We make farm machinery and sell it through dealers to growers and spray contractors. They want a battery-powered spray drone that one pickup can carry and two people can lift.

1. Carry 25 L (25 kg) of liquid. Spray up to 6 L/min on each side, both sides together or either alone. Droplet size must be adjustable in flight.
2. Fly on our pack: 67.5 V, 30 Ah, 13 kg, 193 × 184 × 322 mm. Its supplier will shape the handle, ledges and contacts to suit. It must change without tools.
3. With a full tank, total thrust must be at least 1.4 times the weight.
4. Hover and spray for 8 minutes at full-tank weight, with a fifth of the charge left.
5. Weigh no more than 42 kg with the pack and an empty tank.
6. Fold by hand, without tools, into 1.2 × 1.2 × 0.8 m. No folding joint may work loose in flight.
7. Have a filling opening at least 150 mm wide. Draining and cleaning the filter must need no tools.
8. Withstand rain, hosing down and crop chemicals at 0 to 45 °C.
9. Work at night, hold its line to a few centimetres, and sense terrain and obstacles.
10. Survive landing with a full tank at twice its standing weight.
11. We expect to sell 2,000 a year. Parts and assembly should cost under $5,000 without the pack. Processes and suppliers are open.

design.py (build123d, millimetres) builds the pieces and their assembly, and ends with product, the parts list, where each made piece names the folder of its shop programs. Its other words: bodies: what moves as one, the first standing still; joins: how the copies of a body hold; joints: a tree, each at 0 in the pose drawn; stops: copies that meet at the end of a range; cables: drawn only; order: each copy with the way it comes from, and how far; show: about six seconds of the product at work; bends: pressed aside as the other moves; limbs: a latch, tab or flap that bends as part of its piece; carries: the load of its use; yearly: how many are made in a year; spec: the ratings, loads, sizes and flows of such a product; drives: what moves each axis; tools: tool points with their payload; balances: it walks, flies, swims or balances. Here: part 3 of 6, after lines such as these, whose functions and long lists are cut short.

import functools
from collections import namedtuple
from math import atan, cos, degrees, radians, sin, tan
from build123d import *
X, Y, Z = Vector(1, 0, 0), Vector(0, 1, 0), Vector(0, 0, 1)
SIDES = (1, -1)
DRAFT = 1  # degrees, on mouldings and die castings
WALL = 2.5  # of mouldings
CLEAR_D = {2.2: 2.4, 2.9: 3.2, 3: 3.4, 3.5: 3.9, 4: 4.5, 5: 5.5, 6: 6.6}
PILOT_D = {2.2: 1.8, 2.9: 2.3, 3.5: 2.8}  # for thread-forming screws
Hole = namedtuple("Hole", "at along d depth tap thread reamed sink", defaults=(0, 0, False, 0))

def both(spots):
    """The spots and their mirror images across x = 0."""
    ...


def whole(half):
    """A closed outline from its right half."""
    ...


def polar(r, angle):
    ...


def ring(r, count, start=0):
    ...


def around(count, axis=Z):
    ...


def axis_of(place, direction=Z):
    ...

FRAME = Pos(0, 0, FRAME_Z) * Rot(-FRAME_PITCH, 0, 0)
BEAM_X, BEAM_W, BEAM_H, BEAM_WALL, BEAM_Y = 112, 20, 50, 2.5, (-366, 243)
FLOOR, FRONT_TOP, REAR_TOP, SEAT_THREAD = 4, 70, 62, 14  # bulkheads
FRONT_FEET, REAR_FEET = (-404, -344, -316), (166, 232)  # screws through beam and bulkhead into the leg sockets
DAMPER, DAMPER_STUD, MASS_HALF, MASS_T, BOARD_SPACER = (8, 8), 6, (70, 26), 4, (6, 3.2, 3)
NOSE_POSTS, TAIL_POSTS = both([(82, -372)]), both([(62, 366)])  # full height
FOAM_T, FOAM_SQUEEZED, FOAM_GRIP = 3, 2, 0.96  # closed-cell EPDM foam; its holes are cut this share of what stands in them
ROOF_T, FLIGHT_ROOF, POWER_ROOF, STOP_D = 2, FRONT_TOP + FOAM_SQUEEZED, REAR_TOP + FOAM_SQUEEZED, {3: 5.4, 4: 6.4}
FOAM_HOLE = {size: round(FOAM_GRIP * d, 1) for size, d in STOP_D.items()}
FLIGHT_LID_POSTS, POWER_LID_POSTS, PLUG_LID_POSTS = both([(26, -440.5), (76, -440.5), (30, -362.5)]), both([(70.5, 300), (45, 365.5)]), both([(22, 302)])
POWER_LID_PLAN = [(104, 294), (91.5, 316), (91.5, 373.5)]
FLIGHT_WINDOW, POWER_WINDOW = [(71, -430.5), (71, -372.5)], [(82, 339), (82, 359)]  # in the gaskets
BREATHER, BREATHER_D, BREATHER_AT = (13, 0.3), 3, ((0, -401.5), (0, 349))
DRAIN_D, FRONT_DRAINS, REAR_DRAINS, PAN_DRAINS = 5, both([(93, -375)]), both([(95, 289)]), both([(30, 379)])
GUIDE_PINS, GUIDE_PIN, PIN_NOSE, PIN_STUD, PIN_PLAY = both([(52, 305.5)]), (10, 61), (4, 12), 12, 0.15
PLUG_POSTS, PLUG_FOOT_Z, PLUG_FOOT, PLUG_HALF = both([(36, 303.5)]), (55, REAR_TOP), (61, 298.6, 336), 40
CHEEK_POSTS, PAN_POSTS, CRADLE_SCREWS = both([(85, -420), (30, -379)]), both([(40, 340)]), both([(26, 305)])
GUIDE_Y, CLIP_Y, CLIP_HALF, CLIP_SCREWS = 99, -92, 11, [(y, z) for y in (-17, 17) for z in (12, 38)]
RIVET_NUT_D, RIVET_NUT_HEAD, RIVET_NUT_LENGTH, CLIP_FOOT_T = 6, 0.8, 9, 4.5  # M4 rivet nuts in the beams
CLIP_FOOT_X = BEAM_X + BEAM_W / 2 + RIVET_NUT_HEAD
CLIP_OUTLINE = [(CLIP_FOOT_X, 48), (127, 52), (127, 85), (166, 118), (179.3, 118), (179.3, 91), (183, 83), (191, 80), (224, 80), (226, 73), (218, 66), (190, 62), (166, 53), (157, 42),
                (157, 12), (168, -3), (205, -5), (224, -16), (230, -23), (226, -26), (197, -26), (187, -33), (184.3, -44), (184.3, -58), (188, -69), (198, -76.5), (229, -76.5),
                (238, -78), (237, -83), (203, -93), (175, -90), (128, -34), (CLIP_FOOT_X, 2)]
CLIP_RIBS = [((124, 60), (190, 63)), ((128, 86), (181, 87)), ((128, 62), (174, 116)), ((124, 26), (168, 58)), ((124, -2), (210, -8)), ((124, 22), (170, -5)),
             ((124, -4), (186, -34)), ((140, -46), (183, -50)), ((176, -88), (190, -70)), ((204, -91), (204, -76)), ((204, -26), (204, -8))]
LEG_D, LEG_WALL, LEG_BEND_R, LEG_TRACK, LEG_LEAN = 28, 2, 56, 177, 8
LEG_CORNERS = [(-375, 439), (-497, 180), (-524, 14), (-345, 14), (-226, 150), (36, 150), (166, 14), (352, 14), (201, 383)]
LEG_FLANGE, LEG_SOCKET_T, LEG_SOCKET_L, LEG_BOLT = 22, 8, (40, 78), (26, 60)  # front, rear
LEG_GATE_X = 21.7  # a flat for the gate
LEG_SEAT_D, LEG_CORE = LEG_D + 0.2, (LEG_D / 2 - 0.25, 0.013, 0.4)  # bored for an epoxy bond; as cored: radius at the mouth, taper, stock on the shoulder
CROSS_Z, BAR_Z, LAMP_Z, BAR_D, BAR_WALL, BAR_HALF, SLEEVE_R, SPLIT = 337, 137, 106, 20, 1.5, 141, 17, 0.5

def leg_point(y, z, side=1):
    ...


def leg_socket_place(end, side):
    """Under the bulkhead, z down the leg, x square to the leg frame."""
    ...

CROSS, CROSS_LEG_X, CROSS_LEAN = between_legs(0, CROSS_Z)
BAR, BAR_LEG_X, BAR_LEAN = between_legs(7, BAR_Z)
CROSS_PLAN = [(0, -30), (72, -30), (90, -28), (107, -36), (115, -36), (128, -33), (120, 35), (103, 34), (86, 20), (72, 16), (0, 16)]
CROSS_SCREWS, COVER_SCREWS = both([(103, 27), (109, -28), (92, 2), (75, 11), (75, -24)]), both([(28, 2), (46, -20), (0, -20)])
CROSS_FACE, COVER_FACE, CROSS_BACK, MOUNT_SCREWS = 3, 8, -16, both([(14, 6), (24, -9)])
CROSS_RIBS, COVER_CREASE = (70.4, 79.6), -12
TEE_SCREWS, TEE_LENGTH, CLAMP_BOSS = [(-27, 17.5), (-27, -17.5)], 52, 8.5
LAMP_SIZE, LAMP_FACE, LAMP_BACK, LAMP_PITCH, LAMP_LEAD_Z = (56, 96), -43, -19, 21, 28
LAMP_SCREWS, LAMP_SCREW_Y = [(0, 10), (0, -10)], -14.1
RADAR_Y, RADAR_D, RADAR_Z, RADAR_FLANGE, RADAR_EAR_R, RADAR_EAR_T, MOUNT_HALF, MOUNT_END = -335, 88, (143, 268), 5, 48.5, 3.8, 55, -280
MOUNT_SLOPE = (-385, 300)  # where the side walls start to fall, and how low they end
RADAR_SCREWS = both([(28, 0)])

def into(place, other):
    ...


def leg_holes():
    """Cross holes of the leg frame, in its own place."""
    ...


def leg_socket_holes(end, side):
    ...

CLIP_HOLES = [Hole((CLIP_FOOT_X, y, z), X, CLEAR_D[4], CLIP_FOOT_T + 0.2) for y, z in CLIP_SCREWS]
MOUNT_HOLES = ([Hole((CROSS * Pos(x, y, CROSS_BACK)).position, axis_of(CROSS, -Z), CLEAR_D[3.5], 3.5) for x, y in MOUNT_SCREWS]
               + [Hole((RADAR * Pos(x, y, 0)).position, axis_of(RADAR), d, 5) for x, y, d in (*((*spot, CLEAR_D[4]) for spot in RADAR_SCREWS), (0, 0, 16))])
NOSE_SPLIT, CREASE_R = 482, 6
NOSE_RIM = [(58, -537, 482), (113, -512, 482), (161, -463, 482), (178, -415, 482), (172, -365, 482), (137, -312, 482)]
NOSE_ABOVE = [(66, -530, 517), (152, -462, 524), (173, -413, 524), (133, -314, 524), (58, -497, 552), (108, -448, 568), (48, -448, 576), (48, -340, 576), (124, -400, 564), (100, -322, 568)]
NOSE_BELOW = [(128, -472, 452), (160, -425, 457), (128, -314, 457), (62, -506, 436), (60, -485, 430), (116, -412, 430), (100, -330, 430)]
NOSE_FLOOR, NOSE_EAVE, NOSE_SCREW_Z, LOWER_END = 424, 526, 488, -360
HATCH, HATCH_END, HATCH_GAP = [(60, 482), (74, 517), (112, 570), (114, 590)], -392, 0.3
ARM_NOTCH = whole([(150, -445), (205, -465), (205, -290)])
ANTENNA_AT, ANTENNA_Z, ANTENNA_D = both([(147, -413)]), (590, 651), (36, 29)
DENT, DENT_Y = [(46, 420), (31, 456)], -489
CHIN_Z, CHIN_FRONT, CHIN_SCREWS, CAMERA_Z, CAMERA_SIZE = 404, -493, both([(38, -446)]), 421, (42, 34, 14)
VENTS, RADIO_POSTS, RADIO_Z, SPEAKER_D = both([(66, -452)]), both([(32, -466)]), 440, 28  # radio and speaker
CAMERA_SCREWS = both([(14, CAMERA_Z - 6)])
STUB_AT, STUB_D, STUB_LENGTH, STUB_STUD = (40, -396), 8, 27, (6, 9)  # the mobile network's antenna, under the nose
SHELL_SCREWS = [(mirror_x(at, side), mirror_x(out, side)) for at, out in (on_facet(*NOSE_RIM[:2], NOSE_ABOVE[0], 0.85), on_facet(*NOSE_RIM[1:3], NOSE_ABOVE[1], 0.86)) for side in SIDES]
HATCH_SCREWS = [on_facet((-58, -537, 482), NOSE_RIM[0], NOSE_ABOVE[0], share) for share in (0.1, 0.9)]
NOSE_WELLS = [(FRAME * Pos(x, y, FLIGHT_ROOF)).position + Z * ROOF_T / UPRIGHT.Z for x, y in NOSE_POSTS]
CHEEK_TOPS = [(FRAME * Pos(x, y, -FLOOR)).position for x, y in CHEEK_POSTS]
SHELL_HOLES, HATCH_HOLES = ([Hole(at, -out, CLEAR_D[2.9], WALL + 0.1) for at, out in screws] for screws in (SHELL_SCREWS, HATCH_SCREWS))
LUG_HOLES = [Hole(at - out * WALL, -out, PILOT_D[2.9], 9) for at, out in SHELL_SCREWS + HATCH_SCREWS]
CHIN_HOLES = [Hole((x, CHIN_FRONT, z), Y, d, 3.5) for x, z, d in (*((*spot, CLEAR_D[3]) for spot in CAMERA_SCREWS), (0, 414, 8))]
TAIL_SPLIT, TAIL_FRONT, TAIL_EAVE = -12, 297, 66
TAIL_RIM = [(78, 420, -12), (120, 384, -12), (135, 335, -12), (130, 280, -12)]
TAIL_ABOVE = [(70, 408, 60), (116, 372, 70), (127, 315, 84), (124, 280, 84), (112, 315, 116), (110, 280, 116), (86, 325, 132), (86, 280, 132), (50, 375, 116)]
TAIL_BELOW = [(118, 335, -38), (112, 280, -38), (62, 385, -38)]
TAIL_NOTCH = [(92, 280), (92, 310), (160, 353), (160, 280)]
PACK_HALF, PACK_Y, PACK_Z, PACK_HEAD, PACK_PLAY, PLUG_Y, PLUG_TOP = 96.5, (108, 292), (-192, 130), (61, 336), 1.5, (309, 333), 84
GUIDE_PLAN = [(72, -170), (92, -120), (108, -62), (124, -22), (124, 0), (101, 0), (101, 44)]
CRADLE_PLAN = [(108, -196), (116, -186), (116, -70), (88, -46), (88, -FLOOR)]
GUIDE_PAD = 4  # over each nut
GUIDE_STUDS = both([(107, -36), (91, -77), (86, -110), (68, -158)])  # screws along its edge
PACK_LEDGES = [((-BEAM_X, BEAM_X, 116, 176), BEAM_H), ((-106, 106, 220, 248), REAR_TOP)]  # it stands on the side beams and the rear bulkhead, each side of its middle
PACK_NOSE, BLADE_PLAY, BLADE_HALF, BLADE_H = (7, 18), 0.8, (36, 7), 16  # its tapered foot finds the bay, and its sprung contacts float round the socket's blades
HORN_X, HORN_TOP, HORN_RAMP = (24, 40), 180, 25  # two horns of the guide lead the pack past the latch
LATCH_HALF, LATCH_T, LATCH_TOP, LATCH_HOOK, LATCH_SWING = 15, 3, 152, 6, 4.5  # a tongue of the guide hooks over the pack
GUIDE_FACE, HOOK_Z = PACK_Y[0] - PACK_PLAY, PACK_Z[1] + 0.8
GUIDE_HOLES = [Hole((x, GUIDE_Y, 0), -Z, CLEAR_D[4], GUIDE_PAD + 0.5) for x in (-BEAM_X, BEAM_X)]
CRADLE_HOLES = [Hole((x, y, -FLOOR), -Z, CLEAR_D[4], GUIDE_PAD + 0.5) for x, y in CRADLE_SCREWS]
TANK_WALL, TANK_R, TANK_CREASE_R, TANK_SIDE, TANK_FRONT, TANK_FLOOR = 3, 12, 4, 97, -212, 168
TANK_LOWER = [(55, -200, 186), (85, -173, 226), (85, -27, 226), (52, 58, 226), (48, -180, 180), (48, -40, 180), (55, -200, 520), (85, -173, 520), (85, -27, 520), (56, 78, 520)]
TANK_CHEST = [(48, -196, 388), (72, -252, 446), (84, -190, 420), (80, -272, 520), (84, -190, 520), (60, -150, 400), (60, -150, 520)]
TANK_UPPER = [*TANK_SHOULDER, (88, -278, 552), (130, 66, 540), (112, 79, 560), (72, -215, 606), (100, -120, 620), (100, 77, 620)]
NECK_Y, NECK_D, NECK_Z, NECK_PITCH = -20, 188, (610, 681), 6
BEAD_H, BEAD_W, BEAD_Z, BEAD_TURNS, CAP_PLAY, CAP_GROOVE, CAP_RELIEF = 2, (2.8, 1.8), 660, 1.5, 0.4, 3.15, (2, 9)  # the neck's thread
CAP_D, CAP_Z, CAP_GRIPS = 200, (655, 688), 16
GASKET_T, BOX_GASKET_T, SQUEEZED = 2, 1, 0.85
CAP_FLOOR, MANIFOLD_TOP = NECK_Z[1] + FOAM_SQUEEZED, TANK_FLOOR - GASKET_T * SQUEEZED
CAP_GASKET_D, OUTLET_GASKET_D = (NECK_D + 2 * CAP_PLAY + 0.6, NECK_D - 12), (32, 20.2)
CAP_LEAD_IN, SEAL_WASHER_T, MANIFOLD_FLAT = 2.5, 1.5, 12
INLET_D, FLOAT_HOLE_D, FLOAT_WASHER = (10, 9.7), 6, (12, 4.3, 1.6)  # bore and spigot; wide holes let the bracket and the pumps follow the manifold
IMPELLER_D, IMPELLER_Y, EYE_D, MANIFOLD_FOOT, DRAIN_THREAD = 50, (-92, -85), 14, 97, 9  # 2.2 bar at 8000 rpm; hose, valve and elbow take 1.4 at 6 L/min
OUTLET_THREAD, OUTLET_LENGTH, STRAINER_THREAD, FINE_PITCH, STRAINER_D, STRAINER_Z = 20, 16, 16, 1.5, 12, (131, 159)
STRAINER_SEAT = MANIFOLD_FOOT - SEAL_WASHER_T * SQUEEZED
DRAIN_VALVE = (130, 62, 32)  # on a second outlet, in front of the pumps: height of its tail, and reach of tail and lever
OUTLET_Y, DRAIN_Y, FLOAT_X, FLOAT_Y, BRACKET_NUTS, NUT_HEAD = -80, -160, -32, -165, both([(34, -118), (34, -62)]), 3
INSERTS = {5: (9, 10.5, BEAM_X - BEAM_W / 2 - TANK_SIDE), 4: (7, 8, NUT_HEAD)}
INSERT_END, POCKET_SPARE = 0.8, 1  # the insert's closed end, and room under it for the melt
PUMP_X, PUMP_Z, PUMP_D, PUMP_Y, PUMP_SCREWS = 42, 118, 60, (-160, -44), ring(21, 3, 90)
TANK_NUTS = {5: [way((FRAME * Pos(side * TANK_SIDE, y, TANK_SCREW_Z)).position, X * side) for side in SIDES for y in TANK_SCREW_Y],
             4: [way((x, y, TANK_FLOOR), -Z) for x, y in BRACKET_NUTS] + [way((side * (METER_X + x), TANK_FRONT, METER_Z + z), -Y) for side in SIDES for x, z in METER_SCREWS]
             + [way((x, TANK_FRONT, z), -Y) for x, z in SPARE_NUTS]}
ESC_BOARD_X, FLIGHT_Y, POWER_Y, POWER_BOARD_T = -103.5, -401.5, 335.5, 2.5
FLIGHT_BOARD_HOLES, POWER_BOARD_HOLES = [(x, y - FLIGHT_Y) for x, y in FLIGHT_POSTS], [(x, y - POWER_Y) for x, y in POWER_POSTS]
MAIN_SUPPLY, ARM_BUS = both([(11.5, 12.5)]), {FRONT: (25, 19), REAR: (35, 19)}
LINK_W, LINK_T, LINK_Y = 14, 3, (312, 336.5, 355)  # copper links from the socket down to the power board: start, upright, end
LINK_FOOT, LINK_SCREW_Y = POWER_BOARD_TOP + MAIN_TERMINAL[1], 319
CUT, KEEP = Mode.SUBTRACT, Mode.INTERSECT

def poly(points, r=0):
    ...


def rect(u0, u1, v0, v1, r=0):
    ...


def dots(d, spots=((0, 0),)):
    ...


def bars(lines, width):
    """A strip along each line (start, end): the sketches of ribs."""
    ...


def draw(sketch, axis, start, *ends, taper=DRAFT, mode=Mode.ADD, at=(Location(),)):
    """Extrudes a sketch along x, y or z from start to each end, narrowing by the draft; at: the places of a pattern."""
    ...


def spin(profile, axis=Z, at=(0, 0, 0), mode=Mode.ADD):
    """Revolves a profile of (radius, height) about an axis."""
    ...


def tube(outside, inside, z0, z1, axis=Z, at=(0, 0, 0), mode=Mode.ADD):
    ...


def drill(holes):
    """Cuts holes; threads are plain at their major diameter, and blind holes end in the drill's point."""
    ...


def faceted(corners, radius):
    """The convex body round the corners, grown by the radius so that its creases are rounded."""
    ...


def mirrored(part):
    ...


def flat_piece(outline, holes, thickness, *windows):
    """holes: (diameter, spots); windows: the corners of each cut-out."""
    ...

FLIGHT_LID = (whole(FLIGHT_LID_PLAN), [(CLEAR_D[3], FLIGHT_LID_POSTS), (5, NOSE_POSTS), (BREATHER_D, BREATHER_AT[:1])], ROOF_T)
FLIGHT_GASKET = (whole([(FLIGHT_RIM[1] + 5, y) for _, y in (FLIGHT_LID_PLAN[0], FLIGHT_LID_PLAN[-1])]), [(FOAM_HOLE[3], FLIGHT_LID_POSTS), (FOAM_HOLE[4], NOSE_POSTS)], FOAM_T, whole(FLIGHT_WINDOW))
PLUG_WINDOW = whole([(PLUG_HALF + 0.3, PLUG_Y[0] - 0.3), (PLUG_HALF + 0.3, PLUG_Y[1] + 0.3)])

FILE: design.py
POWER_LID = (whole(POWER_LID_PLAN), [(CLEAR_D[3], POWER_LID_POSTS + PLUG_LID_POSTS), (CLEAR_D[4], TAIL_POSTS), (GUIDE_PIN[0] + 1, GUIDE_PINS), (BREATHER_D, BREATHER_AT[1:])], ROOF_T, PLUG_WINDOW)
SOCKET_GASKET = (whole(POWER_LID_PLAN), [(FOAM_HOLE[3], POWER_LID_POSTS + PLUG_LID_POSTS), (FOAM_HOLE[4], TAIL_POSTS), (FOAM_GRIP * GUIDE_PIN[0], GUIDE_PINS)], FOAM_T, PLUG_WINDOW, whole(POWER_WINDOW))
MASS_PLATE = (whole([(MASS_HALF[0], -MASS_HALF[1]), MASS_HALF]), [(MASS_T, FLIGHT_BOARD_HOLES)], MASS_T)


def make_flight_lid():
    return flat_piece(*FLIGHT_LID)


def make_flight_gasket():
    return flat_piece(*FLIGHT_GASKET)


def make_power_lid():
    return flat_piece(*POWER_LID)


def make_socket_gasket():
    return flat_piece(*SOCKET_GASKET)


def make_mass_plate():
    return flat_piece(*MASS_PLATE)


def make_board_damper():
    d, height = DAMPER
    with BuildPart() as damper:
        spin([(0, -DAMPER_STUD), (1.5, -DAMPER_STUD), (1.5, 0), (d / 2, 0), (d / 2, height), (1.5, height), (1.5, height - 4.5), (0, height - 4.5)])
    return damper.part


def make_stowing_clip(raw=False):
    """Takes the folded front arm above and the rear arm below; the same piece serves both sides."""
    with BuildPart() as clip:
        draw(poly(CLIP_OUTLINE), "y", 0, CLIP_HALF, -CLIP_HALF, taper=0.6)
        with BuildSketch() as bays:
            add(poly(CLIP_OUTLINE))
            offset(amount=-2.6, kind=Kind.INTERSECTION)
            add(bars(CLIP_RIBS, 1.8), mode=CUT)
        pockets = Sketch([face for face in bays.faces() if face.area > 60])
        for side in SIDES:
            draw(pockets, "y", side * CLIP_HALF, side * 1.4, taper=0.6, mode=CUT)
        draw(rect(CLIP_FOOT_X - 0.1, CLIP_FOOT_X + CLIP_FOOT_T + 0.1, 4, 46), "y", 0, 23, -23, taper=0.5)
        if not raw:
            drill(CLIP_HOLES)
    return clip.part


def leg_path():
    return [Vector(0, y, z / cos(radians(LEG_LEAN))) for y, z in LEG_CORNERS]


def make_leg_frame():
    with BuildPart() as leg:
        with BuildLine() as path:
            FilletPolyline(*leg_path(), radius=LEG_BEND_R)
        first, second = leg_path()[:2]
        with BuildSketch(Plane(origin=first, z_dir=second - first)):
            Circle(LEG_D / 2)
            Circle(LEG_D / 2 - LEG_WALL, mode=CUT)
        sweep(path=path.wire())
        drill(leg_holes())
    return leg.part


def leg_stop(end):
    """Where the tube's end stands in its socket."""
    return (leg_point(*LEG_CORNERS[-end]) - leg_socket_place(end, 1).position).length


def make_leg_socket(end, side, raw=False):
    frame, length, feet = into(leg_socket_place(end, side), FRAME), LEG_SOCKET_L[end], (FRONT_FEET, REAR_FEET)[end]
    centre, down = into(FRAME, leg_socket_place(end, side)).position, axis_of(into(FRAME, leg_socket_place(end, side)))
    x, y0, y1 = side * BEAM_X, feet[0] - 12, feet[-1] + 12

    def flange(inset):
        narrow, wide = 11 - inset, LEG_FLANGE - inset
        edge = lambda hand: [(x + hand * narrow, y0 + inset), (centre.X + hand * wide, centre.Y - 7), (centre.X + hand * wide, centre.Y + 7), (x + hand * narrow, y1 - inset)]
        return poly(edge(1) + edge(-1)[::-1], 5)

    with BuildPart() as socket:
        loft([frame * Pos(0, 0, -FLOOR) * flange(0), frame * Pos(down * (LEG_SOCKET_T / -down.Z) - Z * FLOOR) * flange(0.25)])
        spin([(0, -15), (SLEEVE_R + 1.4, -15), (SLEEVE_R, length), (0, length)])
        split(bisect_by=Plane(frame * Pos(0, 0, -FLOOR)), keep=Keep.BOTTOM)
        draw(rect(-LEG_GATE_X, LEG_GATE_X, -80, 80), "z", -40, length, taper=0, mode=KEEP)
        (mouth, narrowing, stock), r = LEG_CORE, LEG_SEAT_D / 2
        stop = leg_stop(end) + stock * raw
        seat = [(mouth - (length - stop) * narrowing, stop), (mouth, length)] if raw else [(r, stop), (r, length - 0.5), (r + 0.5, length)]
        spin([(0, -16), (LEG_D / 2 - 2.4, -16), (LEG_D / 2 - 2, stop), *seat, (0, length)], mode=CUT)
        if not raw:
            drill(leg_socket_holes(end, side))
    return socket.part


def leg_sleeves(x, lean, radius, half, sides=SIDES):
    """Rounds along the legs; their ends have draft."""
    for side in sides:
        spin([(0, -half - 0.6), (radius, -half), (radius, half), (0, half + 0.6)], (-side * sin(radians(lean)), cos(radians(lean)), 0), (side * x, 0, 0))


def cross_half(sign):
    """Plate and leg sleeves of the cross bracket: 1 the front half, -1 the rear."""
    with BuildPart() as half:
        leg_sleeves(CROSS_LEG_X, CROSS_LEAN, SLEEVE_R, 33)
        split(bisect_by=Plane.XY, keep=Keep.TOP if sign > 0 else Keep.BOTTOM)
        draw(poly(whole(CROSS_PLAN[1:-1])), "z", 0, sign * CROSS_FACE)
        draw(dots(10, both([(CROSS_LEG_X, 0)])), "z", sign * 12, sign * (SLEEVE_R + 0.5), taper=3)
    return half.part


def cross_bores():
    with BuildPart() as bores:
        leg_sleeves(CROSS_LEG_X, CROSS_LEAN, LEG_D / 2, 40)
    return bores.part


def bore_cross_half(sign):
    add(cross_bores(), mode=CUT)
    draw(dots(4.6, both([(CROSS_LEG_X, 0)])), "z", sign * (SLEEVE_R + 1), sign * 10, mode=CUT)


def make_cross_front():
    with BuildPart() as front:
        add(cross_half(1))
        draw(rect(-53, 53, -30, 16, 4), "z", 0, COVER_FACE, taper=8)
        draw(rect(-49.5, 49.5, -26.5, 12.5, 2), "z", 0, COVER_FACE - WALL, taper=8, mode=CUT)
        draw(dots(7.5, COVER_SCREWS), "z", COVER_FACE - 1, 0)
        draw(rect(-42, 42, COVER_CREASE - 0.8, COVER_CREASE + 0.8), "z", COVER_FACE, COVER_FACE - 0.6, taper=30, mode=CUT)
        draw(bars([((x, -27), (x, 15)) for rib in CROSS_RIBS for x in (rib, -rib)] + [((x * 80, y), (x * 116, y)) for x in SIDES for y in (-16, -6, 10, 17)], 1.8), "z", CROSS_FACE - 1, 7)
        bore_cross_half(1)
        draw(dots(CLEAR_D[3.5] + 0.1, CROSS_SCREWS + COVER_SCREWS), "z", COVER_FACE, 0, taper=0.6, mode=CUT)
    return front.part


def make_cross_rear():
    with BuildPart() as rear:
        add(cross_half(-1))
        draw(rect(-107, 107, -28.5, 15, 3), "z", 0, CROSS_BACK)
        draw(rect(-104.5, 104.5, -26, 12.5, 1), "z", 0, CROSS_BACK + WALL, mode=CUT)
        draw(dots(7.4, [spot for spot in CROSS_SCREWS + COVER_SCREWS + MOUNT_SCREWS if abs(spot[0]) < 100]), "z", CROSS_BACK + 1, 0)
        draw(dots(7.6, CROSS_SCREWS[:4]), "z", 0, CROSS_BACK)
        bore_cross_half(-1)
        draw(dots(PILOT_D[3.5] + 0.15, CROSS_SCREWS + COVER_SCREWS + MOUNT_SCREWS), "z", 0, CROSS_BACK - 1, taper=0.5, mode=CUT)
    return rear.part


def mount_profile(wall):
    top, heel = (CROSS * Pos(0, 15, CROSS_BACK - wall)).position, (CROSS * Pos(0, wall - 30, CROSS_BACK - wall)).position
    floor = lambda y: RADAR_Z[1] + wall - (y - RADAR_Y) * tan(radians(0.6))
    return [(top.Y, top.Z), (heel.Y, heel.Z), (-397 + wall, 299 + wall), (-392 + wall, floor(-392)), (MOUNT_END + wall, floor(MOUNT_END + wall))]


def mount_body(wall):
    profile = mount_profile(wall)
    end = MOUNT_END + wall
    with BuildPart() as body:
        draw(poly(profile + ([(end, 360), (profile[0][0] + 8, 360)] if wall else [(end, MOUNT_SLOPE[1]), (MOUNT_SLOPE[0], profile[0][1] + 0.5)])), "x", -60, 60, taper=0)
        draw(rect(wall - MOUNT_HALF, MOUNT_HALF - wall, 200, 400), "y", end, -430, taper=0.6, mode=KEEP)
    return body.part


def make_radar_mount(raw=False):
    with BuildPart() as mount:
        add(mount_body(0))
        draw(bars([((x, 270), (x, 302)) for x in (-50, -34, -14, 14, 34, 50)], 2.2), "y", -391, -407, taper=0.6)
        draw(rect(-13.5, 13.5, 293, 295.2), "y", -391, -404, taper=0.6)
        add(mount_body(3), mode=CUT)
        draw(rect(-7, 7, 278, 290, 2), "y", -398, -388, mode=CUT)
        if not raw:
            drill(MOUNT_HOLES)
    return mount.part


def make_radome():
    r, depth = RADAR_D / 2, RADAR_Z[1] - RADAR_Z[0]
    top, ears = -RADAR_FLANGE, ring(RADAR_EAR_R, 4)
    with BuildPart() as radome:
        spin([(0, top), (r + 0.7, top), (r - 0.6, -depth), (0, -depth)])
        fillet(radome.edges().sort_by(Axis.Z)[0], 3.5)
        draw(rect(r - 3, RADAR_EAR_R + 4.5, -5, 5), "z", top, top - RADAR_EAR_T, at=around(4))
        spin([(0, top), (r - 1.3, top), (r - 2.6, 3.5 - depth), (r - 4, 2 - depth), (0, 2 - depth)], mode=CUT)
        draw(dots(CLEAR_D[3], ears), "z", top, top - 5, mode=CUT)
        draw(dots(3), "z", 2 - depth, -depth, mode=CUT)  # drain
    return radome.part


def make_radar_base():
    with BuildPart() as base:
        spin([(0, 8), (6, 8), (6, 0), (RADAR_EAR_R + 4, 0), (RADAR_EAR_R + 4, -RADAR_FLANGE), (RADAR_D / 2 - 1.6, -RADAR_FLANGE), (RADAR_D / 2 - 2, -28), (5.05, -28), (5.05, -14), (0, -14)])
        draw(dots(3, ring(RADAR_EAR_R, 4)), "z", 0, -RADAR_FLANGE, taper=0, mode=CUT)
        draw(dots(4, RADAR_SCREWS), "z", 0, -9, taper=0, mode=CUT)
    return base.part


def make_radar_scanner():
    with BuildPart() as scanner:
        spin([(0, -14.05), (5, -14.05), (5, -29), (30, -29), (30, -33), (0, -33)])
        draw(rect(-34, 34, -7, 7, 2), "z", -33, -114, taper=0)
    return scanner.part


def make_rear_bar():
    with BuildPart() as bar:
        tube(BAR_D, BAR_D - 2 * BAR_WALL, -BAR_HALF, BAR_HALF, X)
    return bar.part


def tee_bores():
    with BuildPart() as bores:
        leg_sleeves(0, BAR_LEAN, LEG_D / 2, 40, sides=[1])
        tube(BAR_D, 0, 0, TEE_LENGTH + 1, -X)
    return bores.part


def make_bar_clamp(hole=CLEAR_D[3.5] + 0.1):
    """Half of the tee between a rear leg and the bar, which runs toward -x."""
    with BuildPart() as clamp:
        leg_sleeves(0, BAR_LEAN, SLEEVE_R, 25, sides=[1])
        spin([(0, 0), (BAR_D / 2 + 3, 0), (BAR_D / 2 + 3, TEE_LENGTH), (0, TEE_LENGTH + 0.5)], -X)
        split(bisect_by=Plane.XY.offset(SPLIT))
        draw(poly([(-4, -22), (-4, 22), (-32, 23), (-44, 9), (-44, -9), (-32, -23)], 3), "z", SPLIT, 3.5)
        draw(dots(7.6, TEE_SCREWS), "z", SPLIT, CLAMP_BOSS)
        draw(dots(10), "z", 12, SLEEVE_R + 0.5, taper=3)
        add(tee_bores(), mode=CUT)
        draw(dots(4.7), "z", SLEEVE_R + 1, 0, taper=0.6, mode=CUT)
        draw(dots(hole, TEE_SCREWS), "z", 0, CLAMP_BOSS + 1, taper=0.5, mode=CUT)
    return clamp.part


def make_other_bar_clamp():
    return mirrored(make_bar_clamp(PILOT_D[3.5] + 0.15))


def make_lamp_strap(hole=CLEAR_D[3.5] + 0.1):
    ears = both([(LAMP_PITCH, 0)])
    with BuildPart() as strap:
        spin([(0, -18.6), (SLEEVE_R, -18), (SLEEVE_R, 18), (0, 18.6)])
        split(bisect_by=Plane.XZ.offset(SPLIT))
        draw(rect(-27, 27, -15, 15, 5), "y", -SPLIT, -3.3)
        draw(dots(7.6, ears), "y", -SPLIT, -CLAMP_BOSS)
        tube(LEG_D, 0, -20, 20, mode=CUT)
        draw(dots(hole, ears), "y", 0, -CLAMP_BOSS - 1, taper=0.5, mode=CUT)
    return strap.part


def make_lamp_saddle():
    with BuildPart() as saddle:
        add(make_lamp_strap(PILOT_D[3.5] + 0.15))
        draw(rect(-6.5, 6.5, -17, 17, 3), "y", -LEG_D / 2 - 0.5, LAMP_BACK, taper=3)
        for x, z in LAMP_SCREWS:
            spin([(0, 2), (4.7, 2), (4.6, 0.1), (2.25, -2.25), (2.2, -6), (0, -6)], Y, (x, LAMP_SCREW_Y, z), CUT)
    return saddle.part


def make_floodlight():
    w, h = (size / 2 for size in LAMP_SIZE)
    with BuildPart() as lamp:
        draw(rect(-w - 1.5, w + 1.5, -h - 1.5, h + 1.5, 6), "y", LAMP_FACE, LAMP_FACE + 10, taper=0)
        draw(rect(-w - 1.5, w + 1.5, -h - 1.5, h + 1.5, 6), "y", LAMP_FACE + 10, LAMP_BACK, taper=12)
        draw(rect(0.5 - w, w - 0.5, 0.5 - h, h - 0.5, 4), "y", LAMP_FACE, LAMP_FACE + 2, taper=0, mode=CUT)
        draw(dots(4, LAMP_SCREWS), "y", LAMP_BACK, LAMP_BACK - 10, taper=0, mode=CUT)
    return lamp.part


def make_floodlight_lens():
    w, h = (size / 2 - 0.5 for size in LAMP_SIZE)
    with BuildPart() as lens:
        draw(rect(-w, w, -h, h, 4), "y", LAMP_FACE - 0.5, LAMP_FACE + 2, taper=0)
    return lens.part

# ---------------------------------------------------------------- covers and battery bay
@functools.cache
def nose_body(inset=0):
    return faceted(both(NOSE_RIM + NOSE_ABOVE + NOSE_BELOW), CREASE_R - inset)


def hatch_zone(grow=0, end=HATCH_END):
    with BuildPart() as zone:
        draw(poly(whole([(x + grow, z - (k == 0)) for k, (x, z) in enumerate(HATCH)])), "y", -560, end + grow, taper=0)
    return zone.part


def nose_room(inset):
    """The room under the upper shell, with its two antenna pedestals."""
    with BuildPart() as room:
        add(nose_body(inset))
        for x, y in ANTENNA_AT:
            spin([(0, 530), (25 - inset, 530), (22.5 - inset, ANTENNA_Z[0] - 4), (20 - inset, ANTENNA_Z[0] - inset), (0, ANTENNA_Z[0] - inset)], Z, (x, y, 0))
    return room.part


def arm_notch():
    with BuildPart() as notch:
        draw(poly(ARM_NOTCH), "z", 440, NOSE_EAVE)
    return notch.part


def wells(feet, top, inset):
    """Cups that lead a screw down to a post."""
    with BuildPart() as cups:
        for at in feet:
            spin([(0, inset), (7.2 - inset, inset), (8.6 - inset, top - at.Z), (0, top - at.Z)], Z, at)
    return cups.part


def make_nose_upper(raw=False):
    with BuildPart() as shell:
        add(nose_room(0))
        add(nose_room(WALL) - wells([at - Z for at in NOSE_WELLS], 590, 0), mode=CUT)
        split(bisect_by=Plane.XY.offset(NOSE_SPLIT))
        add(hatch_zone(HATCH_GAP), mode=CUT)
        add(arm_notch() - wells([at - Z for at in NOSE_WELLS], 590, -0.1), mode=CUT)
        draw(rect(-100, 100, -385, -350), "z", 0, -10, taper=0, mode=CUT, at=[FRAME * Pos(0, 0, FLIGHT_ROOF + ROOF_T)])
        add(wells(NOSE_WELLS, 590, WALL), mode=CUT)
        draw(dots(CLEAR_D[4] + 0.2, [(at.X, at.Y) for at in NOSE_WELLS]), "z", NOSE_WELLS[0].Z + 3, NOSE_WELLS[0].Z - 3, mode=CUT)
        draw(dots(12.4, ANTENNA_AT), "z", ANTENNA_Z[0], ANTENNA_Z[0] - 4, mode=CUT)
        if not raw:
            drill(SHELL_HOLES)
    return shell.part


def make_nose_hatch(raw=False):
    top = NOSE_ABOVE[6][2] + CREASE_R - WALL
    with BuildPart() as hatch:
        add(nose_body() - nose_body(WALL))
        add(hatch_zone(), mode=KEEP)
        split(bisect_by=Plane.XY.offset(NOSE_SPLIT))
        draw(rect(-40, 40, HATCH_END - 4, HATCH_END), "z", top + 0.5, top - 2)
        draw(rect(-39, 39, HATCH_END - 2, HATCH_END + 6), "z", top - 0.1, top - 2)  # tongue under the shell
        if not raw:
            drill(HATCH_HOLES)
    return hatch.part


def dent(grow):
    with BuildPart() as recess:
        draw(poly(whole([(x + grow, z + grow * k) for k, (x, z) in enumerate(DENT)]), 4 + grow), "y", -560, DENT_Y + grow + 2, taper=0)
        draw(rect(-80, 80, -580, DENT_Y + grow + 1), "z", 400, 470, mode=KEEP)
    return recess.part


def lower_room(inset):
    return nose_body(inset) - dent(inset)


def lower_notch():
    """Where the arms, the legs and the tank pass."""
    with BuildPart() as notch:
        draw(poly(whole([(90, LOWER_END), (90, -406), (146, -406), (146, -444), (205, -465), (205, -290)])), "z", 500, 410)
    return notch.part


def make_nose_lower(raw=False):
    floor = NOSE_FLOOR + WALL
    with BuildPart() as lugs:
        for at, out in SHELL_SCREWS + HATCH_SCREWS:
            draw(rect(-8.6, 0, -3.1, 3.1), "z", -30, 5, taper=0.6, at=[Plane(origin=at, x_dir=(out.X, out.Y, 0), z_dir=Z).location])
    with BuildPart() as shell:
        add(lower_room(0) - lower_room(WALL))
        split(bisect_by=Plane.XY.offset(NOSE_SPLIT), keep=Keep.BOTTOM)
        add(lugs.part & nose_body(WALL + 0.05))
        add(split(lugs.part & nose_body(1), Plane.XY.offset(NOSE_SPLIT), Keep.BOTTOM, mode=Mode.PRIVATE))
        add(lower_notch(), mode=CUT)
        for at in CHEEK_TOPS:
            spin([(0, floor - 1), (7.4, floor - 1), (6.8, at.Z + 1), (0, at.Z + 1)], Z, (at.X, at.Y, 0))
            spin([(0, NOSE_FLOOR), (5, NOSE_FLOOR), (4.5, at.Z - 3), (2.3, at.Z - 3), (2.25, at.Z + 2), (0, at.Z + 2)], Z, (at.X, at.Y, 0), CUT)
        draw(rect(-92, 92, -432, -366), "z", -FLOOR, 10, taper=0, mode=CUT, at=[FRAME])
        draw(dots(7.4, RADIO_POSTS + CHIN_SCREWS), "z", floor - 1, RADIO_Z)
        draw(dots(PILOT_D[3.5] + 0.15, RADIO_POSTS), "z", RADIO_Z, floor, taper=0.5, mode=CUT)
        draw(dots(PILOT_D[3.5] + 0.15, CHIN_SCREWS), "z", NOSE_FLOOR, RADIO_Z + 1, taper=0.5, mode=CUT)
        draw(dots(14, VENTS) + dots(12, [(0, -443)]) + dots(STUB_STUD[0] + 0.4, [STUB_AT]), "z", NOSE_FLOOR, floor + 1, mode=CUT)
        if not raw:
            drill(LUG_HOLES)
    return shell.part


def chin_room(inset):
    with BuildPart() as room:
        draw(rect(inset - 56, 56 - inset, CHIN_FRONT + inset, -428 - inset, 12 - inset), "z", NOSE_FLOOR, CHIN_Z + inset, taper=1.5)
    return room.part


def make_chin(raw=False):
    with BuildPart() as chin:
        add(chin_room(0) - chin_room(WALL))
        draw(rect(-44, 44, CHIN_FRONT, CHIN_FRONT + WALL), "z", NOSE_FLOOR, DENT[1][1], taper=0.6)
        draw(poly(whole([(60, 400), (60, NOSE_FLOOR), (DENT[0][0] - 3, NOSE_FLOOR), (DENT[1][0] - 2, DENT[1][1] - 0.5)])), "y", -500, -420, taper=0, mode=KEEP)
        for x, y in CHIN_SCREWS:
            spin([(0, CHIN_Z + 1), (6.6, CHIN_Z + 1), (6.2, NOSE_FLOOR), (0, NOSE_FLOOR)], Z, (x, y, 0))
            spin([(0, CHIN_Z), (4.2, CHIN_Z), (3.9, NOSE_FLOOR - WALL), (2, NOSE_FLOOR - WALL), (1.95, NOSE_FLOOR), (0, NOSE_FLOOR)], Z, (x, y, 0), CUT)
        if not raw:
            drill(CHIN_HOLES)
    return chin.part


def make_camera():
    w, h, d = CAMERA_SIZE
    with BuildPart() as camera:
        draw(rect(-w / 2, w / 2, CAMERA_Z - h / 2, CAMERA_Z + h / 2, 6), "y", CHIN_FRONT, CHIN_FRONT - d, taper=5)
        spin([(0, d - 1.5), (4, d - 2), (7, d - 3), (10, d - 3), (12, d + 1), (0, d + 1)], -Y, (0, CHIN_FRONT, CAMERA_Z), CUT)
        draw(dots(3.4, both([(w / 2 - 5, CAMERA_Z + side * (h / 2 - 5)) for side in SIDES])), "y", CHIN_FRONT - d, CHIN_FRONT - d - 0.8, taper=20)
        draw(dots(3, CAMERA_SCREWS), "y", CHIN_FRONT, CHIN_FRONT - 8, taper=0, mode=CUT)
    return camera.part


def make_rtk_antenna():
    height, (foot, top) = ANTENNA_Z[1] - ANTENNA_Z[0], ANTENNA_D
    with BuildPart() as antenna:
        spin([(0, -11), (6, -11), (6, 0), (foot / 2, 0), (top / 2, height), (0, height)])
        fillet(antenna.edges().sort_by(Axis.Z)[-1], 3)
    return antenna.part


def make_stub_antenna():
    r, (d, length) = STUB_D / 2, STUB_STUD
    with BuildPart() as stub:
        spin([(0, -length), (d / 2, -length), (d / 2, 0), (r + 1.5, 0), (r + 1.5, 5), (r, 7), (r, STUB_LENGTH - 1), (r - 1, STUB_LENGTH), (0, STUB_LENGTH)])
    return stub.part


def make_radio():
    with BuildPart() as radio:
        draw(rect(-37, 37, -6, 6, 3), "z", 0, 2, taper=0)
        draw(rect(-26, 26, -17, 17, 3), "z", 0, 14, taper=0)
        draw(rect(-22, -20, -15, 15), "z", 14, 18, taper=0, at=[Pos(6 * k, 0, 0) for k in range(8)])
        draw(dots(CLEAR_D[3.5], [(x, 0) for x, _ in RADIO_POSTS]), "z", 0, 2, taper=0, mode=CUT)
    return radio.part


def make_loudspeaker():
    with BuildPart() as speaker:
        spin([(0, 4), (7.5, 0), (SPEAKER_D / 2 - 4, 0), (SPEAKER_D / 2, 4), (SPEAKER_D / 2, 7), (9, 11), (9, 17), (0, 17)])
    return speaker.part


@functools.cache
def tail_body(inset=0):
    return faceted(both(TAIL_RIM + TAIL_ABOVE + TAIL_BELOW), CREASE_R - inset)


def tail_notches():
    """Where the battery, its head and the hinge sockets stand."""
    with BuildPart() as notches:
        draw(rect(-170, 170, 260, TAIL_FRONT + 2), "z", TAIL_SPLIT - 1, 150, taper=0.7)
        draw(rect(-PACK_HEAD[0] - 4, PACK_HEAD[0] + 4, 280, PACK_HEAD[1] + 4), "z", 90, 150)
        for side in SIDES:
            draw(poly([(side * x, y) for x, y in TAIL_NOTCH]), "z", TAIL_SPLIT - 1, TAIL_EAVE)
    return notches.part


def make_tail_cover():
    feet = [Vector(x, y, POWER_ROOF + ROOF_T) for x, y in TAIL_POSTS]
    with BuildPart() as cover:
        add(tail_body())
        add(tail_body(WALL) - wells(feet, 150, 0), mode=CUT)
        split(bisect_by=Plane.XY.offset(TAIL_SPLIT))
        add(tail_notches(), mode=CUT)
        add(wells(feet, 150, WALL), mode=CUT)
        draw(dots(CLEAR_D[4] + 0.2, TAIL_POSTS), "z", feet[0].Z + 3, feet[0].Z - 1, mode=CUT)
    return cover.part


def pan_notch():
    with BuildPart() as notch:
        draw(rect(-170, 170, 260, 314), "z", TAIL_SPLIT + 1, -60)
    return notch.part


def make_tail_pan():
    floor = TAIL_BELOW[0][2] - CREASE_R
    with BuildPart() as pan:
        add(tail_body() - tail_body(WALL))
        split(bisect_by=Plane.XY.offset(TAIL_SPLIT), keep=Keep.BOTTOM)
        add(pan_notch(), mode=CUT)
        draw(dots(DRAIN_D, PAN_DRAINS), "z", floor, floor + WALL + 0.5, mode=CUT)
        for x, y in PAN_POSTS:
            spin([(0, floor + 1), (7.8, floor + 1), (6.9, -FLOOR), (0, -FLOOR)], Z, (x, y, 0))
            spin([(0, floor), (5.3, floor), (4.5, -FLOOR - 3), (2.3, -FLOOR - 3), (2.25, 0), (0, 0)], Z, (x, y, 0), CUT)
    return pan.part


def guide(plan, face, back, ribs, holes):
    """A ribbed plate that guides the battery, with two traps for nuts."""
    sign = 1 if back > face else -1
    with BuildPart() as plate:
        draw(poly(whole(plan)), "y", face, back)
        with BuildSketch() as bays:
            add(poly(whole(plan)))
            offset(amount=-2.2, kind=Kind.INTERSECTION)
            add(bars(ribs, 1.6), mode=CUT)
            for x, _, z in (hole.at for hole in holes):
                add(rect(x - 5.3, x + 5.3, z - GUIDE_PAD - 5, z) - rect(x - 3.75, x + 3.75, z - GUIDE_PAD - 6, z - GUIDE_PAD + 0.07), mode=CUT)
        draw(Sketch([face for face in bays.faces() if face.area > 40]), "y", back, face + sign * WALL, taper=0.6, mode=CUT)
    return plate.part


def battery_latch():
    """The pack pushes it aside on three ramps; a thumb on its tip lets the pack go."""
    with BuildPart() as hook:
        draw(rect(1 - LATCH_HALF, LATCH_HALF - 1, HOOK_Z, HOOK_Z + 3), "y", GUIDE_FACE, GUIDE_FACE + LATCH_HOOK)
        draw(bars([((x, HOOK_Z + 2), (x, HOOK_Z + 14)) for x in (-11, 0, 11)], 2.4), "y", GUIDE_FACE, GUIDE_FACE + LATCH_HOOK)
        split(bisect_by=Plane(origin=(0, GUIDE_FACE + LATCH_HOOK, HOOK_Z + 1.5), z_dir=(0, *polar(1, 28))), keep=Keep.BOTTOM)
    with BuildPart() as latch:
        draw(rect(-LATCH_HALF, LATCH_HALF, GUIDE_PLAN[-1][1] - 2, LATCH_TOP), "y", GUIDE_FACE, GUIDE_FACE - LATCH_T)
        add(hook.part)
    return latch.part


def horn_blanks(inset=0):
    (x0, x1), foot = HORN_X, GUIDE_PLAN[-1][1] - 2
    outlines = Sketch([rect(x + inset, x + x1 - x0 - inset, foot + inset, HORN_TOP - inset).face() for x in (x0, -x1)])
    with BuildPart() as blanks:
        if inset:
            draw(outlines, "y", GUIDE_Y - 5, GUIDE_FACE - WALL, taper=0.6)
        else:
            draw(outlines, "y", GUIDE_FACE, GUIDE_Y - 5)
    return blanks.part


def horn_ramp(below=0):
    return Plane(origin=(0, GUIDE_FACE - below, HORN_TOP - HORN_RAMP), z_dir=(0, HORN_RAMP, GUIDE_FACE - GUIDE_Y + 1))


def guide_horns():
    with BuildPart() as horns:
        add(horn_blanks())
        split(bisect_by=horn_ramp(), keep=Keep.BOTTOM)
        add(horn_blanks(2.2).split(horn_ramp(WALL), Keep.BOTTOM), mode=CUT)
    return horns.part


def make_battery_guide(raw=False):
    ribs = [((x, -175), (x, 50)) for x in (-60, -20, 20, 60)] + [((-125, z), (125, z)) for z in (-120, -62, -20)]
    with BuildPart() as front:
        add(guide(GUIDE_PLAN, GUIDE_FACE, GUIDE_Y - 5, ribs, GUIDE_HOLES))
        add([battery_latch(), guide_horns()])
        draw(dots(6.4, GUIDE_STUDS), "y", GUIDE_FACE - 1, GUIDE_Y - 5)
        draw(dots(PILOT_D[2.9] + 0.15, GUIDE_STUDS), "y", GUIDE_Y - 5, GUIDE_FACE - WALL + 0.4, taper=0.5, mode=CUT)
        if not raw:
            drill(GUIDE_HOLES)
    return front.part


def make_battery_cradle(raw=False):
    ribs = [((x, -200), (x, 0)) for x in (-70, 0, 70)] + [((-120, z), (120, z)) for z in (-135, -70)]
    with BuildPart() as rear:
        add(guide(CRADLE_PLAN, PACK_Y[1] + PACK_PLAY, CRADLE_SCREWS[0][1] + 5, ribs, CRADLE_HOLES))
        if not raw:
            drill(CRADLE_HOLES)
    return rear.part


def make_battery():
    (y0, y1), (z0, z1), h, (inset, rise) = PACK_Y, PACK_Z, PACK_HALF, PACK_NOSE
    (u, v), middle = (half + BLADE_PLAY for half in BLADE_HALF), sum(PLUG_Y) / 2
    with BuildPart() as pack:
        draw(poly(whole([(h - 4, y0), (h, y0 + 4), (h, y1 - 24), (h - 22, y1)])), "z", z0 + rise, z1, taper=0)
        loft([Pos(0, 0, z) * poly(whole([(h - 4 - k, y0 + k), (h - k, y0 + 4 + k), (h - k, y1 - 24 - k), (h - 22 - k, y1 - k)])) for k, z in ((inset, z0), (0, z0 + rise))])
        draw(rect(-PACK_HEAD[0], PACK_HEAD[0], y1 - 10, PACK_HEAD[1], 6), "z", PLUG_TOP, z1, taper=0)
        for ledge, z in PACK_LEDGES:
            draw(rect(*ledge, 5), "z", z, z + 12, taper=0)
        draw(rect(-3, 3, y0 - 1, y0 + 3), "z", z0 + 28, 40, taper=0, mode=CUT, at=[Pos(12 * k, 0, 0) for k in range(-7, 8)])
        draw(rect(-3, 3, -3, 3), "z", z0 + 28, 40, taper=0, mode=CUT, at=[Pos(side * h, y0 + 14 + 14 * k, 0) for side in SIDES for k in range(10)])
        draw(rect(-70, 70, z1 - 10, z1 + 38, 12) - rect(-56, 56, z1 - 20, z1 + 26, 8), "y", 195, 219, taper=0)
        draw(rect(-u, u, middle - v, middle + v), "z", PLUG_TOP, PLUG_TOP + BLADE_H + 1, taper=0, mode=CUT)
        draw(rect(-u - 1.5, u + 1.5, middle - v - 1.5, middle + v + 1.5), "z", PLUG_TOP, PLUG_TOP + 3.5, taper=25, mode=CUT)
        for x, y in GUIDE_PINS:
            r, depth = GUIDE_PIN[0] / 2 + PIN_PLAY, PLUG_FOOT_Z[0] + GUIDE_PIN[1] + 2 - PLUG_TOP
            spin([(0, 0), (r + 1, 0), (r, 2), (r, depth), (0, depth)], Z, (x, y, PLUG_TOP), CUT)
    return pack.part


def make_battery_socket():
    (y0, y1), (z0, z1), (half, front, back), (u, v) = PLUG_Y, PLUG_FOOT_Z, PLUG_FOOT, BLADE_HALF
    with BuildPart() as blade:
        draw(rect(-u, 2.5 - u, (y0 + y1) / 2 - v, (y0 + y1) / 2 + v), "z", PLUG_TOP, PLUG_TOP + BLADE_H, taper=0)
        chamfer(blade.edges().group_by(Axis.Z)[-1], 0.9)
    with BuildPart() as socket:
        draw(rect(-half, half, front, back, 2), "z", z0, z1, taper=0)
        draw(rect(-PLUG_HALF, PLUG_HALF, y0, y1, 3), "z", z1, PLUG_TOP, taper=0)
        draw(dots(STOP_D[3], PLUG_LID_POSTS), "z", z1, POWER_ROOF, taper=0)
        draw(dots(3, PLUG_LID_POSTS), "z", POWER_ROOF, z0 + 1, taper=0, mode=CUT)
        add([Pos((2 * u - 2.5) * k / 10, 0, 0) * blade.part for k in range(11)])
        draw(dots(GUIDE_PIN[0] + 0.1, GUIDE_PINS), "z", z0, z1, taper=0, mode=CUT)
        draw(dots(6, [(x, LINK_SCREW_Y) for x, _ in MAIN_SUPPLY]), "z", z0, z0 + 12, taper=0, mode=CUT)
        drill([Hole((x, y, z1), -Z, CLEAR_D[4], z1 - z0 + 1, sink=9.2) for x, y in PLUG_POSTS])
    return socket.part


def make_guide_pin():
    (d, length), (tip, nose) = GUIDE_PIN, PIN_NOSE
    with BuildPart() as pin:
        spin([(0, -PIN_STUD), (3, -PIN_STUD), (3, 0), (d / 2, 0), (d / 2, length - nose), (tip / 2, length), (0, length)])
        draw(rect(4, d, -d, d), "z", 14, 24, taper=0, mode=CUT, at=around(2))
    return pin.part


def make_main_link():
    (y0, upright, y1), top, t = LINK_Y, PLUG_FOOT_Z[0], LINK_T
    with BuildPart() as link:
        with BuildSketch(Plane.YZ):
            with BuildLine():
                FilletPolyline((y0, top - t / 2), (upright, top - t / 2), (upright, LINK_FOOT + t / 2), (y1, LINK_FOOT + t / 2), radius=1.5 * t)
                offset(amount=t / 2, kind=Kind.INTERSECTION)
            make_face()
        extrude(amount=LINK_W / 2, both=True)
        draw(rect(-LINK_W, LINK_W, y0, y1), "z", LINK_FOOT - 1, top + 1, taper=0, mode=KEEP)
        draw(dots(CLEAR_D[6], [(0, LINK_SCREW_Y), (0, POWER_Y + MAIN_SUPPLY[0][1])]), "z", LINK_FOOT - 1, top + 1, taper=0, mode=CUT)
    return link.part


# ---------------------------------------------------------------- tank, pumps and atomizers
@functools.cache
def tank_body(inset=0):
    lumps = [faceted(both(corners), TANK_R - inset) for corners in (TANK_LOWER, TANK_CHEST, TANK_UPPER)]
    neck = Solid.make_cylinder(NECK_D / 2 - inset, NECK_Z[1] + inset - NECK_Z[0], Plane(origin=(0, NECK_Y, NECK_Z[0])))
    with BuildPart() as body:
        add([*lumps, neck])
        fillet(new_edges(*lumps, neck, combined=body.part), TANK_CREASE_R + inset)
    return body.part


def tank_holes():
    return [Hole((x, y, TANK_FLOOR), Z, d, TANK_WALL + 1)
            for x, y, d in ((0, OUTLET_Y, OUTLET_THREAD + 0.5), (0, DRAIN_Y, OUTLET_THREAD + 0.5), (FLOAT_X, FLOAT_Y, 10.2))]


def over_inserts(wall):
    """The inserts' pockets, grown by the wall that is blown over them."""
    rooms = []
    for size, (d, depth, _) in INSERTS.items():
        with BuildPart() as room:
            tube(d + 2 * wall, 0, -depth - POCKET_SPARE - wall, -1 if wall else 1)
            fillet(room.edges().sort_by(Axis.Z)[0], wall + 1)
        rooms += [place * room.part for place in TANK_NUTS[size]]
    return rooms


def coil(section, z, turns, centre=(0, 0), start=45):
    """A right-hand thread of the neck's pitch: its section of (radius, height), swept half a turn at a time."""
    half = sweep(Plane.XZ * poly(section), Helix(NECK_PITCH, NECK_PITCH / 2, NECK_D / 2, mode=Mode.PRIVATE), is_frenet=True, mode=Mode.PRIVATE)
    return [Pos(*centre, z + k * NECK_PITCH / 2) * Rot(0, 0, start + 180 * k) * half for k in range(round(2 * turns))]


def neck_bead():
    r, (root, crest) = NECK_D / 2, BEAD_W
    return coil([(r - 1, -root / 2), (r - 0.2, -root / 2), (r + BEAD_H, -crest / 2), (r + BEAD_H, crest / 2), (r - 0.2, root / 2), (r - 1, root / 2)], BEAD_Z, BEAD_TURNS, (0, NECK_Y))


def make_tank():
    with BuildPart() as tank:
        add(tank_body() - tank_body(TANK_WALL))
        add(neck_bead())
        add(over_inserts(TANK_WALL))
        add(over_inserts(0), mode=CUT)
        drill(tank_holes())
    return tank.part


def cap_groove():
    """Lower and upper flank of the cap's thread about the middle of the neck's bead, on which the lower one bears."""
    low = (BEAD_W[0] - BEAD_W[1]) / 2 * (CAP_PLAY + 0.2) / (BEAD_H + 0.2) - BEAD_W[0] / 2 - 0.04
    return low, low + CAP_GROOVE


def make_tank_cap(raw=False):
    r, (z0, z1), bore = CAP_D / 2, CAP_Z, NECK_D / 2 + CAP_PLAY
    under, root, (low, high) = CAP_FLOOR, NECK_D / 2 + BEAD_H + CAP_PLAY, cap_groove()
    top, foot = (under - depth for depth in CAP_RELIEF)
    inside = [(bore - 0.2, z0), (bore - 0.5, under)] if raw else [(bore + CAP_LEAD_IN, z0), (bore, z0 + CAP_LEAD_IN), (bore, foot), (root, foot), (root, top), (bore, top), (bore, under)]
    with BuildPart() as cap:
        spin([(0, z1), (20, z1), (r - 14, z1 - 1), (r - 4, z1 - 2), (r - 1.9, z1 - 5), (r - 1.5, z0), *inside, (bore - 8, under), (bore - 11, z1 - 4), (20, z1 - 3), (0, z1 - 3)])
        draw(rect(r - 3.4, r, -9, 9), "z", z0, z1 - 5, taper=1, at=around(CAP_GRIPS))
        draw(dots(12.3), "z", z1, z1 - 4, mode=CUT)
        if not raw:
            for turn in coil([(bore - 1, low), (root - 0.1, low), (root - 0.1, high), (bore - 1, high)], BEAD_Z - 1.5 * NECK_PITCH, 4.5, start=225):
                add(turn, mode=CUT)
    return cap.part


def make_gasket(outside, inside, thickness=GASKET_T):
    with BuildPart() as gasket:
        tube(outside, inside, 0, thickness)
    return gasket.part


def make_cap_gasket():
    return make_gasket(*CAP_GASKET_D, FOAM_T)


def make_outlet_gasket():
    return make_gasket(*OUTLET_GASKET_D)


def make_vent():
    with BuildPart() as vent:
        spin([(0, -12), (6, -12), (6, 0), (11, 0), (11, 3), (8, 5), (0, 5)])
    return vent.part


def make_tank_nut(size):
    """Drawn at the pocket's size; its opposed knurls stand 0.4 over it and melt into the wall"""
    d, depth, head = INSERTS[size]
    with BuildPart() as nut:
        spin([(0, -depth), (d / 2, -depth), (d / 2, 0), (d / 2 + 3, 0), (d / 2 + 3, head), (size / 2, head), (size / 2, INSERT_END - depth), (0, INSERT_END - depth)])
        fillet(nut.edges().sort_by(Axis.Z)[0], 1)
    return nut.part


def make_tank_outlet():
    r, bore = OUTLET_THREAD / 2, STRAINER_D / 2 + 0.1
    with BuildPart() as outlet:
        draw(poly(ring(13.8, 6)), "z", 3, 10, taper=0)
        spin([(0, -OUTLET_LENGTH), (r, -OUTLET_LENGTH), (r, 0), (r + 6, 0), (r + 6, 3), (0, 3)])
        spin([(0, -OUTLET_LENGTH), (bore + 1, -OUTLET_LENGTH), (bore, 1.5 - OUTLET_LENGTH), (bore, 10), (0, 10)], mode=CUT)
        draw(rect(0, r + 7, -1.5, 1.5), "z", 2, 10, taper=0, mode=CUT, at=[turn * Rot(0, 0, 30) for turn in around(6)])
    return outlet.part


def make_drain_valve():
    """Drawn shut, with its lever across the tail."""
    top, (level, reach, lever) = MANIFOLD_TOP, DRAIN_VALVE
    ball = reach / 2
    with BuildPart() as valve:
        tube(OUTLET_GASKET_D[0], 0, top - 16, top)
        tube(20, 0, level - 11, top - 15)
        tube(18, 0, 0, ball + 10, -Y, (0, 0, level))
        tube(14, 0, ball + 9, reach, -Y, (0, 0, level))
        tube(8, 0, level - 14, level, Z, (0, -ball, 0))
        draw(rect(-5, lever, -ball - 5, 5 - ball, 2), "z", level - 16, level - 12, taper=0)
        tube(OUTLET_THREAD, 0, top - 13, top + 1, mode=CUT)
        tube(11, 0, level - 6, top - 12, mode=CUT)
        tube(10, 0, 0, ball - 8, -Y, (0, 0, level), CUT)
        tube(10, 0, ball + 8, reach + 1, -Y, (0, 0, level), CUT)
    return valve.part


def make_strainer():
    """A thimble of mesh on the stem of a wing plug: what it has caught comes out with it, from below."""
    r, (z0, z1), seat, plug = STRAINER_D / 2, STRAINER_Z, STRAINER_SEAT, STRAINER_THREAD / 2
    with BuildPart() as strainer:
        spin([(0, seat - 3), (plug + 3, seat - 3), (plug + 3, seat), (plug, seat), (plug, seat + DRAIN_THREAD - 1), (2, seat + DRAIN_THREAD - 1), (2, z0 - 3), (r, z0), (r, z1),
              (r - 1, z1), (r - 1, z0 + 1), (0, z0 + 1)])
        draw(rect(0, r + 1, -2.8, 2.8), "z", z0 + 2, z1 - 5, taper=0, mode=CUT, at=around(4))
        draw(rect(-plug - 3, plug + 3, -2, 2), "z", seat - 3, seat - 10, taper=0)
    return strainer.part


def make_float_switch():
    with BuildPart() as switch:
        spin([(0, -TANK_WALL - 10), (5, -TANK_WALL - 10), (5, 0), (10, 0), (10, 4), (4, 4), (4, 8), (12, 8), (12, 30), (4, 30), (4, 44), (7, 44), (7, 46), (0, 46)])
    return switch.part


def make_manifold(raw=False):
    top, foot, flange, bowl = MANIFOLD_TOP, MANIFOLD_FOOT, OUTLET_GASKET_D[0] / 2, STRAINER_Z[0]
    with BuildPart() as manifold:
        spin([(0, foot), (10.6, foot), (10.9, bowl - 7), (12.4, bowl), (13.2, top - 3), (flange, top - 3), (flange, top), (0, top)])
        draw(rect(-MANIFOLD_FLAT, MANIFOLD_FLAT, -7.4, 7.4, 1), "z", top - 3, foot + DRAIN_THREAD + 3)
        spin([(0, top), (9.1, top), (8.75, bowl), (6.7, bowl - 6), (6.4, foot), (0, foot)], mode=CUT)
        if not raw:
            drill(manifold_holes())
    return manifold.part


def manifold_holes():
    flat = MANIFOLD_FLAT - (MANIFOLD_TOP - 3 - PUMP_Z) * tan(radians(DRAFT))
    return [Hole((0, 0, MANIFOLD_TOP), -Z, OUTLET_THREAD - FINE_PITCH, 18, OUTLET_THREAD, 14), Hole((0, 0, MANIFOLD_FOOT), Z, STRAINER_THREAD - FINE_PITCH, DRAIN_THREAD + 4, STRAINER_THREAD, DRAIN_THREAD + 1),
            *(Hole((side * flat, 0, PUMP_Z), -X * side, INLET_D[0], 8, reamed=True, sink=11.6) for side in SIDES)]
